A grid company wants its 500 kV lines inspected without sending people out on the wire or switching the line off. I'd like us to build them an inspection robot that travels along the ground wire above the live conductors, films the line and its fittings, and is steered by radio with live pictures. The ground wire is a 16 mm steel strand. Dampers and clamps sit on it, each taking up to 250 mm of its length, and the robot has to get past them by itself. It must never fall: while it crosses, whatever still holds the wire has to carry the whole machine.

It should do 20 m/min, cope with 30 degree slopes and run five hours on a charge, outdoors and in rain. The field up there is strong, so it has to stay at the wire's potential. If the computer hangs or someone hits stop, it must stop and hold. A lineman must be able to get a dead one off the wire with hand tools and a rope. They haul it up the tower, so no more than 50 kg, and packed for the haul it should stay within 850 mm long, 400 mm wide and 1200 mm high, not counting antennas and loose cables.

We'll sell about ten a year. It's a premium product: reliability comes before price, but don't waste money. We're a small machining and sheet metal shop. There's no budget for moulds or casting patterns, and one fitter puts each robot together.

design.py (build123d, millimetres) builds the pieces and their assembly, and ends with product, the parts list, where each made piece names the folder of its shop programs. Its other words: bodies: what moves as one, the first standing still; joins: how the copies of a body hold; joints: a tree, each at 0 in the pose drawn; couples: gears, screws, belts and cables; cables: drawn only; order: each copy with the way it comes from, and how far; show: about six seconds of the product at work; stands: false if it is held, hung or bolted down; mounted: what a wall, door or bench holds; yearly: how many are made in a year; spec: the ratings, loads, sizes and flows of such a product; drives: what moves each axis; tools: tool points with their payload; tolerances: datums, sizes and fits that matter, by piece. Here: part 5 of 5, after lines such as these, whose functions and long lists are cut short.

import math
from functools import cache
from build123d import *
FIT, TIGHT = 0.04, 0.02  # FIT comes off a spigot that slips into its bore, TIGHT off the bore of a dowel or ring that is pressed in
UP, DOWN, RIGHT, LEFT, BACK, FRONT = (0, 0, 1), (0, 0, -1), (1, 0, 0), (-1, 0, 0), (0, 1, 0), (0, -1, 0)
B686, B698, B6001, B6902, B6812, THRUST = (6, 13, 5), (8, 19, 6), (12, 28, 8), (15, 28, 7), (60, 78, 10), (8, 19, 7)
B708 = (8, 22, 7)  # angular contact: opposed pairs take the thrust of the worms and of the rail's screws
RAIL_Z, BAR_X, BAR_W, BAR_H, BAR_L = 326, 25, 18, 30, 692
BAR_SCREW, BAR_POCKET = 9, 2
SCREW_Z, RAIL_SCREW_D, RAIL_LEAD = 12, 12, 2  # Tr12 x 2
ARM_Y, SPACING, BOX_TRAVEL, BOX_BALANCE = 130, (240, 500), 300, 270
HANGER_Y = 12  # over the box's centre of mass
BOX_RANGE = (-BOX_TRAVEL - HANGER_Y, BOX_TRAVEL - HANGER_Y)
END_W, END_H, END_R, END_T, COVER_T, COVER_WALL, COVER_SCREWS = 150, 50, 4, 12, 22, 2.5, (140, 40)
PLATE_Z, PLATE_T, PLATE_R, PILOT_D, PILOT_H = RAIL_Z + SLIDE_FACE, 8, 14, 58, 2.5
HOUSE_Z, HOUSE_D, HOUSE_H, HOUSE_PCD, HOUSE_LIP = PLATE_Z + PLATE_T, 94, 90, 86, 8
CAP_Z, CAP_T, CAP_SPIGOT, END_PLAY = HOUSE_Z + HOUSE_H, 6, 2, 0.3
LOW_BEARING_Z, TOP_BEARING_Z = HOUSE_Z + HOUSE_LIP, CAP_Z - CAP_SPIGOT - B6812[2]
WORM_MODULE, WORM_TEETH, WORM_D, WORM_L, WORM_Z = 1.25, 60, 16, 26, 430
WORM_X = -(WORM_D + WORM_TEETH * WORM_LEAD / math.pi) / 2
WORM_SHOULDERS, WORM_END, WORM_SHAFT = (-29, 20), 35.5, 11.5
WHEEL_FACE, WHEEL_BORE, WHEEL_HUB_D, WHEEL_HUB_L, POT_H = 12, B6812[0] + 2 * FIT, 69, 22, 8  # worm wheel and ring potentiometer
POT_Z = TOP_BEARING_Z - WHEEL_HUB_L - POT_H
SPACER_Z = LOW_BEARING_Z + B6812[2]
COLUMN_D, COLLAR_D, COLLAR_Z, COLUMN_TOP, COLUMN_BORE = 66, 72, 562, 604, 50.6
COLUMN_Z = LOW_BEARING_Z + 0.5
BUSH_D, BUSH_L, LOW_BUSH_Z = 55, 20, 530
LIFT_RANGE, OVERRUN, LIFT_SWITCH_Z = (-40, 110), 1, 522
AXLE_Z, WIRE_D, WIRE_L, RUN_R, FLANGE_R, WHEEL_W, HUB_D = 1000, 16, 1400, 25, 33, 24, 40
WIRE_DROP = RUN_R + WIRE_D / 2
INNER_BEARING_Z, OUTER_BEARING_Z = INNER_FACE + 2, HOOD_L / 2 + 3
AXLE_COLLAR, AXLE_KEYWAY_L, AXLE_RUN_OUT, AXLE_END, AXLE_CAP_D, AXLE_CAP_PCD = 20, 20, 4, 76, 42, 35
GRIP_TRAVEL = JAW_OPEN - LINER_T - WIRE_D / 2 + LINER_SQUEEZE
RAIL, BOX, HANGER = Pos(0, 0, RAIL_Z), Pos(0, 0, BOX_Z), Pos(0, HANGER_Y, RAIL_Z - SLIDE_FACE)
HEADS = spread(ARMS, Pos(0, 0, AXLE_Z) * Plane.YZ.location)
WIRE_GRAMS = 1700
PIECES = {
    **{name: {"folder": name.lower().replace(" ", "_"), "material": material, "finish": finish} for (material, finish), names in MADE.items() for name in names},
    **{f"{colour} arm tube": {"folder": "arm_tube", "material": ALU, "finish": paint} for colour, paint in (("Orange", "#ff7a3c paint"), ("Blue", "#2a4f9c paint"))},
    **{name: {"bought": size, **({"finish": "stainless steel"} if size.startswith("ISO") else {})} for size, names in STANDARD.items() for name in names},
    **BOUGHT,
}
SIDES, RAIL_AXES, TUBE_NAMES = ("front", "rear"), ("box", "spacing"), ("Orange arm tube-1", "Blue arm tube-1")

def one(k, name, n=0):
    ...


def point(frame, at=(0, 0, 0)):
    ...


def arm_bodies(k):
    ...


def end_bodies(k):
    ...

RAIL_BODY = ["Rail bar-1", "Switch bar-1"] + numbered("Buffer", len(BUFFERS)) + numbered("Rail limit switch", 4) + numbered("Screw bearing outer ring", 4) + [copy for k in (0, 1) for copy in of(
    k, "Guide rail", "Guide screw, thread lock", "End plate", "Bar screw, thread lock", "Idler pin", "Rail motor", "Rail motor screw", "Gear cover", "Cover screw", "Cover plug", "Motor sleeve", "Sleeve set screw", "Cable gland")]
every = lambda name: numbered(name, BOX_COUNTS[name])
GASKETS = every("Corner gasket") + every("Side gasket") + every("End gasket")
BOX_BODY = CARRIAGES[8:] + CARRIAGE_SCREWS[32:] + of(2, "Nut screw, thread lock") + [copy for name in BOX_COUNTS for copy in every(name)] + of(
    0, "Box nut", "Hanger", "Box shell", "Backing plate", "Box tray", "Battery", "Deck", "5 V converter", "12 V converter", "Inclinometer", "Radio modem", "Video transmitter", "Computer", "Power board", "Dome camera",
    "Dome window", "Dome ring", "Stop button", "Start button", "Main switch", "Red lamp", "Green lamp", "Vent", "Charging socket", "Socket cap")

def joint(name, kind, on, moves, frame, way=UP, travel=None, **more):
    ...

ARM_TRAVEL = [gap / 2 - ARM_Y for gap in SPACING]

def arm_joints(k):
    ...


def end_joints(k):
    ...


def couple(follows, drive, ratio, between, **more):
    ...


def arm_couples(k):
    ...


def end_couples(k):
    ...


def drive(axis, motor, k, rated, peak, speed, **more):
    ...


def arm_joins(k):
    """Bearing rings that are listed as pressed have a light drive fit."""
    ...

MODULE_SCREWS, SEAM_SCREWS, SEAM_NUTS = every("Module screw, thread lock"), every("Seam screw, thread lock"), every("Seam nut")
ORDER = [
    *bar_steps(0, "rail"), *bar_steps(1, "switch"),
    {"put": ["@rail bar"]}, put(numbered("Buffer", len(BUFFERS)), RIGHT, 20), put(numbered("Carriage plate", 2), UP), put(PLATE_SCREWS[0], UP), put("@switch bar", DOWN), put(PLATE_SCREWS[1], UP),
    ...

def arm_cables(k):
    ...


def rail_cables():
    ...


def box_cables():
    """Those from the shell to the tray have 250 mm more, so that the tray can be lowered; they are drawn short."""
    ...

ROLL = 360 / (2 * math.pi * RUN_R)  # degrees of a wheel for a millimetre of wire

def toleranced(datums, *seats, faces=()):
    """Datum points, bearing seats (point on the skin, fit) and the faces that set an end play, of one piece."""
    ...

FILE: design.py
TOLERANCES = {
    "Turn housing": toleranced([[HOUSE_PCD / 2, 0, 0], [PILOT_D / 2, 0, PILOT_H / 2]], ((B6812[1] / 2, 0, HOUSE_LIP + B6812[2] / 2), "H7"), ((WORM_X - B708[1] / 2, WORM_SHOULDERS[1], WORM_Z - HOUSE_Z), "H7"),
                               faces=[(0, -B6812[1] / 2 + 1, HOUSE_LIP), (HOUSE_D / 2 - 1, 0, HOUSE_H)]),
    "Turn cap": toleranced([[HOUSE_PCD / 2, 0, 0], [(B6812[1] - FIT) / 2, 0, -0.5]], faces=[(B6812[1] / 2 - 1.5, 0, END_PLAY - CAP_SPIGOT)]),
    "Bearing spacer": toleranced([[COLUMN_D / 2 - 1.5, 0, 0], [B6812[0] / 2 + 0.05, 0, 5]], faces=[(B6812[0] / 2 + 1, 0, POT_Z + POT_H - SPACER_Z)]),
    "Column": toleranced([[B6812[0] / 2 + 1, 0, TOP_BEARING_Z + B6812[2] - COLUMN_Z], [0, B6812[0] / 2, B6812[2] / 2]], ((0, B6812[0] / 2, B6812[2] / 2), "js6"), ((0, BUSH_D / 2, LOW_BUSH_Z + BUSH_L / 2 - COLUMN_Z), "H7")),
    "End plate": toleranced([[BAR_X, 0, BAR_POCKET], [B708[1] / 2, -SCREW_Z, END_T - 2]], *[((B708[1] / 2, y, END_T - 2), "H7") for y in (-SCREW_Z, SCREW_Z)]),
    "Worm": toleranced([[0, WORM_SHAFT / 2 - 1, WORM_SHOULDERS[1]], [B708[0] / 2, 0, WORM_SHOULDERS[1] + 3]], *[((B708[0] / 2, 0, z), "js6") for z in (WORM_SHOULDERS[0] - 3, WORM_SHOULDERS[1] + 3)]),
    "Axle": toleranced([[AXLE_COLLAR / 2 - 1, 0, -WHEEL_W / 2], [0, B6902[0] / 2, 0]], ((0, B6902[0] / 2, INNER_BEARING_Z + 3), "js6"), ((0, B6001[0] / 2, OUTER_BEARING_Z + 4), "js6")),
}

product = {
    "name": "Power line inspection robot",
    "yearly": 10,
    "pieces": PIECES,
    "bodies": {"wire": ["Ground wire-1"], "rail": RAIL_BODY, "box": BOX_BODY, **end_bodies(0), **end_bodies(1), **arm_bodies(0), **arm_bodies(1)},
    "joins": arm_joins(0) + arm_joins(1) + [[gasket, "Box shell-1", "glue"] for gasket in GASKETS + every("Corner sealant")] +
             [[nut, "Box tray-1", "press"] for nut in SEAM_NUTS] + [[nut, "Deck-1", "press"] for nut in every("Deck nut")],
    "joints": [
        joint("travel", "slide", "wire", "rail", Pos(0, 0, AXLE_Z - WIRE_DROP), FRONT, (-300, 300), lifts_off=True),
        joint("box shift", "slide", "rail", "box", HANGER, BACK, BOX_RANGE),
        *end_joints(0), *end_joints(1), *arm_joints(0), *arm_joints(1),
    ],
    "couples": [
        {"follows": "travel", "drive": "front wheel", "between": ["Ground wire-1", "Tyre-1"], "friction": True},  # the rear wheel drives as well
        couple("rear spacing", "spacing screw", RAIL_LEAD / 360, ["Spacing nut-2", "Spacing screw-1"], unit=True),
        *end_couples(0), *end_couples(1), *arm_couples(0), *arm_couples(1),
    ],
    "drives": [
        drive("box shift", "Rail", 0, 420, 840, 14.8), drive("spacing", "Rail", 1, 420, 840, 14.8),
        *[d for k, side in enumerate(SIDES) for d in (drive(f"{side} turn", "Turn", k, 20, 40, 24), drive(f"{side} lift", "Lift", k, 680, 1360, 8.3),
                                                      drive(f"{side} wheel", "Wheel", k, 3.3, 7, 762, brake=True), drive(f"{side} grip", "Grip", k, 800, 1100, 5))],  # the grip's force is that of both nuts together
    ],
    "tools": [{"on": one(k, "Axle"), "at": point(HEADS[k]), "payload_kg": 41} for k in (0, 1)],  # either arm carries the whole robot
    # Battery rail: 25.6 V from the battery, 30 A, plus through the main switch and minus straight to the power board; the charging socket goes to the battery's protection.
    # Drive rail: 25.6 V, 15 A fuse, behind the main relay, which closes once a resistor has charged the rail; it feeds the power stages of the ten servo drives in two rows, and nothing else but the green lamp.
    # Logic rail: 25.6 V, 5 A fuse; it feeds the red lamp, the drives' logic, the inclinometer and the converters: 5 V 6 A for the computer, 12 V 4 A for radios and cameras.
    # Armed rail: the logic rail through the stop button and the watchdog's relay, 0.8 A; it alone feeds the two wheel brakes, the drives' enable inputs and the main relay's coil.
    # So a stop sets the brakes whatever the rolling motors give back. The computer reads all rails and the start button, and after a watchdog trip it arms them again on a radio command.
    # One bus (CAN, logic supply, enable) runs from the computer through drives 6 to 10, across to 5 and back to 1, and ends at the inclinometer; both ends are terminated.
    # Head harness, shielded: 4 x 1 mm2 for the wheel motor (3.5 A, 7.4 A peak) and the bond; 26 x 0.14 mm2 for grip motor (1 A) 3, brake (0.3 A) 2, encoders and Hall sensors 12,
    # switch, feelers and wire sensor 6, camera 3. Drives 3 and 4 serve the front head, 7 and 8 the rear, with the grip switches; the brakes go to the power board,
    # feelers and wire sensors to the computer's inputs, the cameras to the 12 V converter and the video switcher.
    # Lift motors (2 A), and their encoders and potentiometers: the two leads beside that harness, with a plug of their own; drives 5 and 9.
    # Turn motors (2 A): their own cables, with the leads of the turn potentiometer and of the turn and lift switches; drives 1 and 10.
    # Box and spacing motors (2 A): their own cables, drives 2 and 6; the four rail switches share a plug and go to those drives' inputs.
    # Bond: wire, conductive tyre, hub, axle, brush, junction box, the harness's bond core and shield, shell, tray.
    "cables": arm_cables(0) + arm_cables(1) + rail_cables() + box_cables(),
    "order": ORDER,
    "tolerances": TOLERANCES,
    "show": [
        {"move": {"front wheel": 100 * ROLL, "rear wheel": 100 * ROLL, "spacing": ARM_TRAVEL[0]}, "seconds": 1},
        {"move": {"rear grip": GRIP_TRAVEL, "box shift": BOX_BALANCE - HANGER_Y}, "seconds": 1},
        {"move": {"front lift": LIFT_RANGE[1]}, "seconds": 0.5},
        {"move": {"front turn": 50}, "seconds": 0.5},
        {"move": {"front wheel": 180 * ROLL, "spacing": ARM_TRAVEL[0] + 80, "box shift": BOX_RANGE[1]}, "seconds": 0.8},
        {"move": {"front turn": 0}, "seconds": 0.4},
        {"move": {"front lift": 0}, "seconds": 0.5},
        {"move": {"rear grip": 0, "box shift": 0}, "seconds": 0.7},
        {"move": {"front wheel": 280 * ROLL, "rear wheel": 280 * ROLL, "spacing": ARM_TRAVEL[0]}, "seconds": 0.8},
        {"move": {"front grip": GRIP_TRAVEL, "box shift": -BOX_BALANCE - HANGER_Y}, "seconds": 0.8},
        {"move": {"rear lift": 90}, "seconds": 0.5},
        {"move": {"rear turn": 50}, "seconds": 0.5},
        {"move": {"rear turn": 0}, "seconds": 0.4},
        {"move": {"rear lift": 0}, "seconds": 0.5},
        {"move": {"front grip": 0, "box shift": 0}, "seconds": 0.7},
    ],
    "stands": False,  # it hangs on the wire; on the ground a cradle takes its feet, since the dome reaches lower
    "mounted": ["Ground wire-1"],
    "spec": {"grams": 41000 + WIRE_GRAMS, "size": [None, None, 1050], "volts": 25.6, "watts": 160, "run_hours": 5, "use": "outdoor"},
}
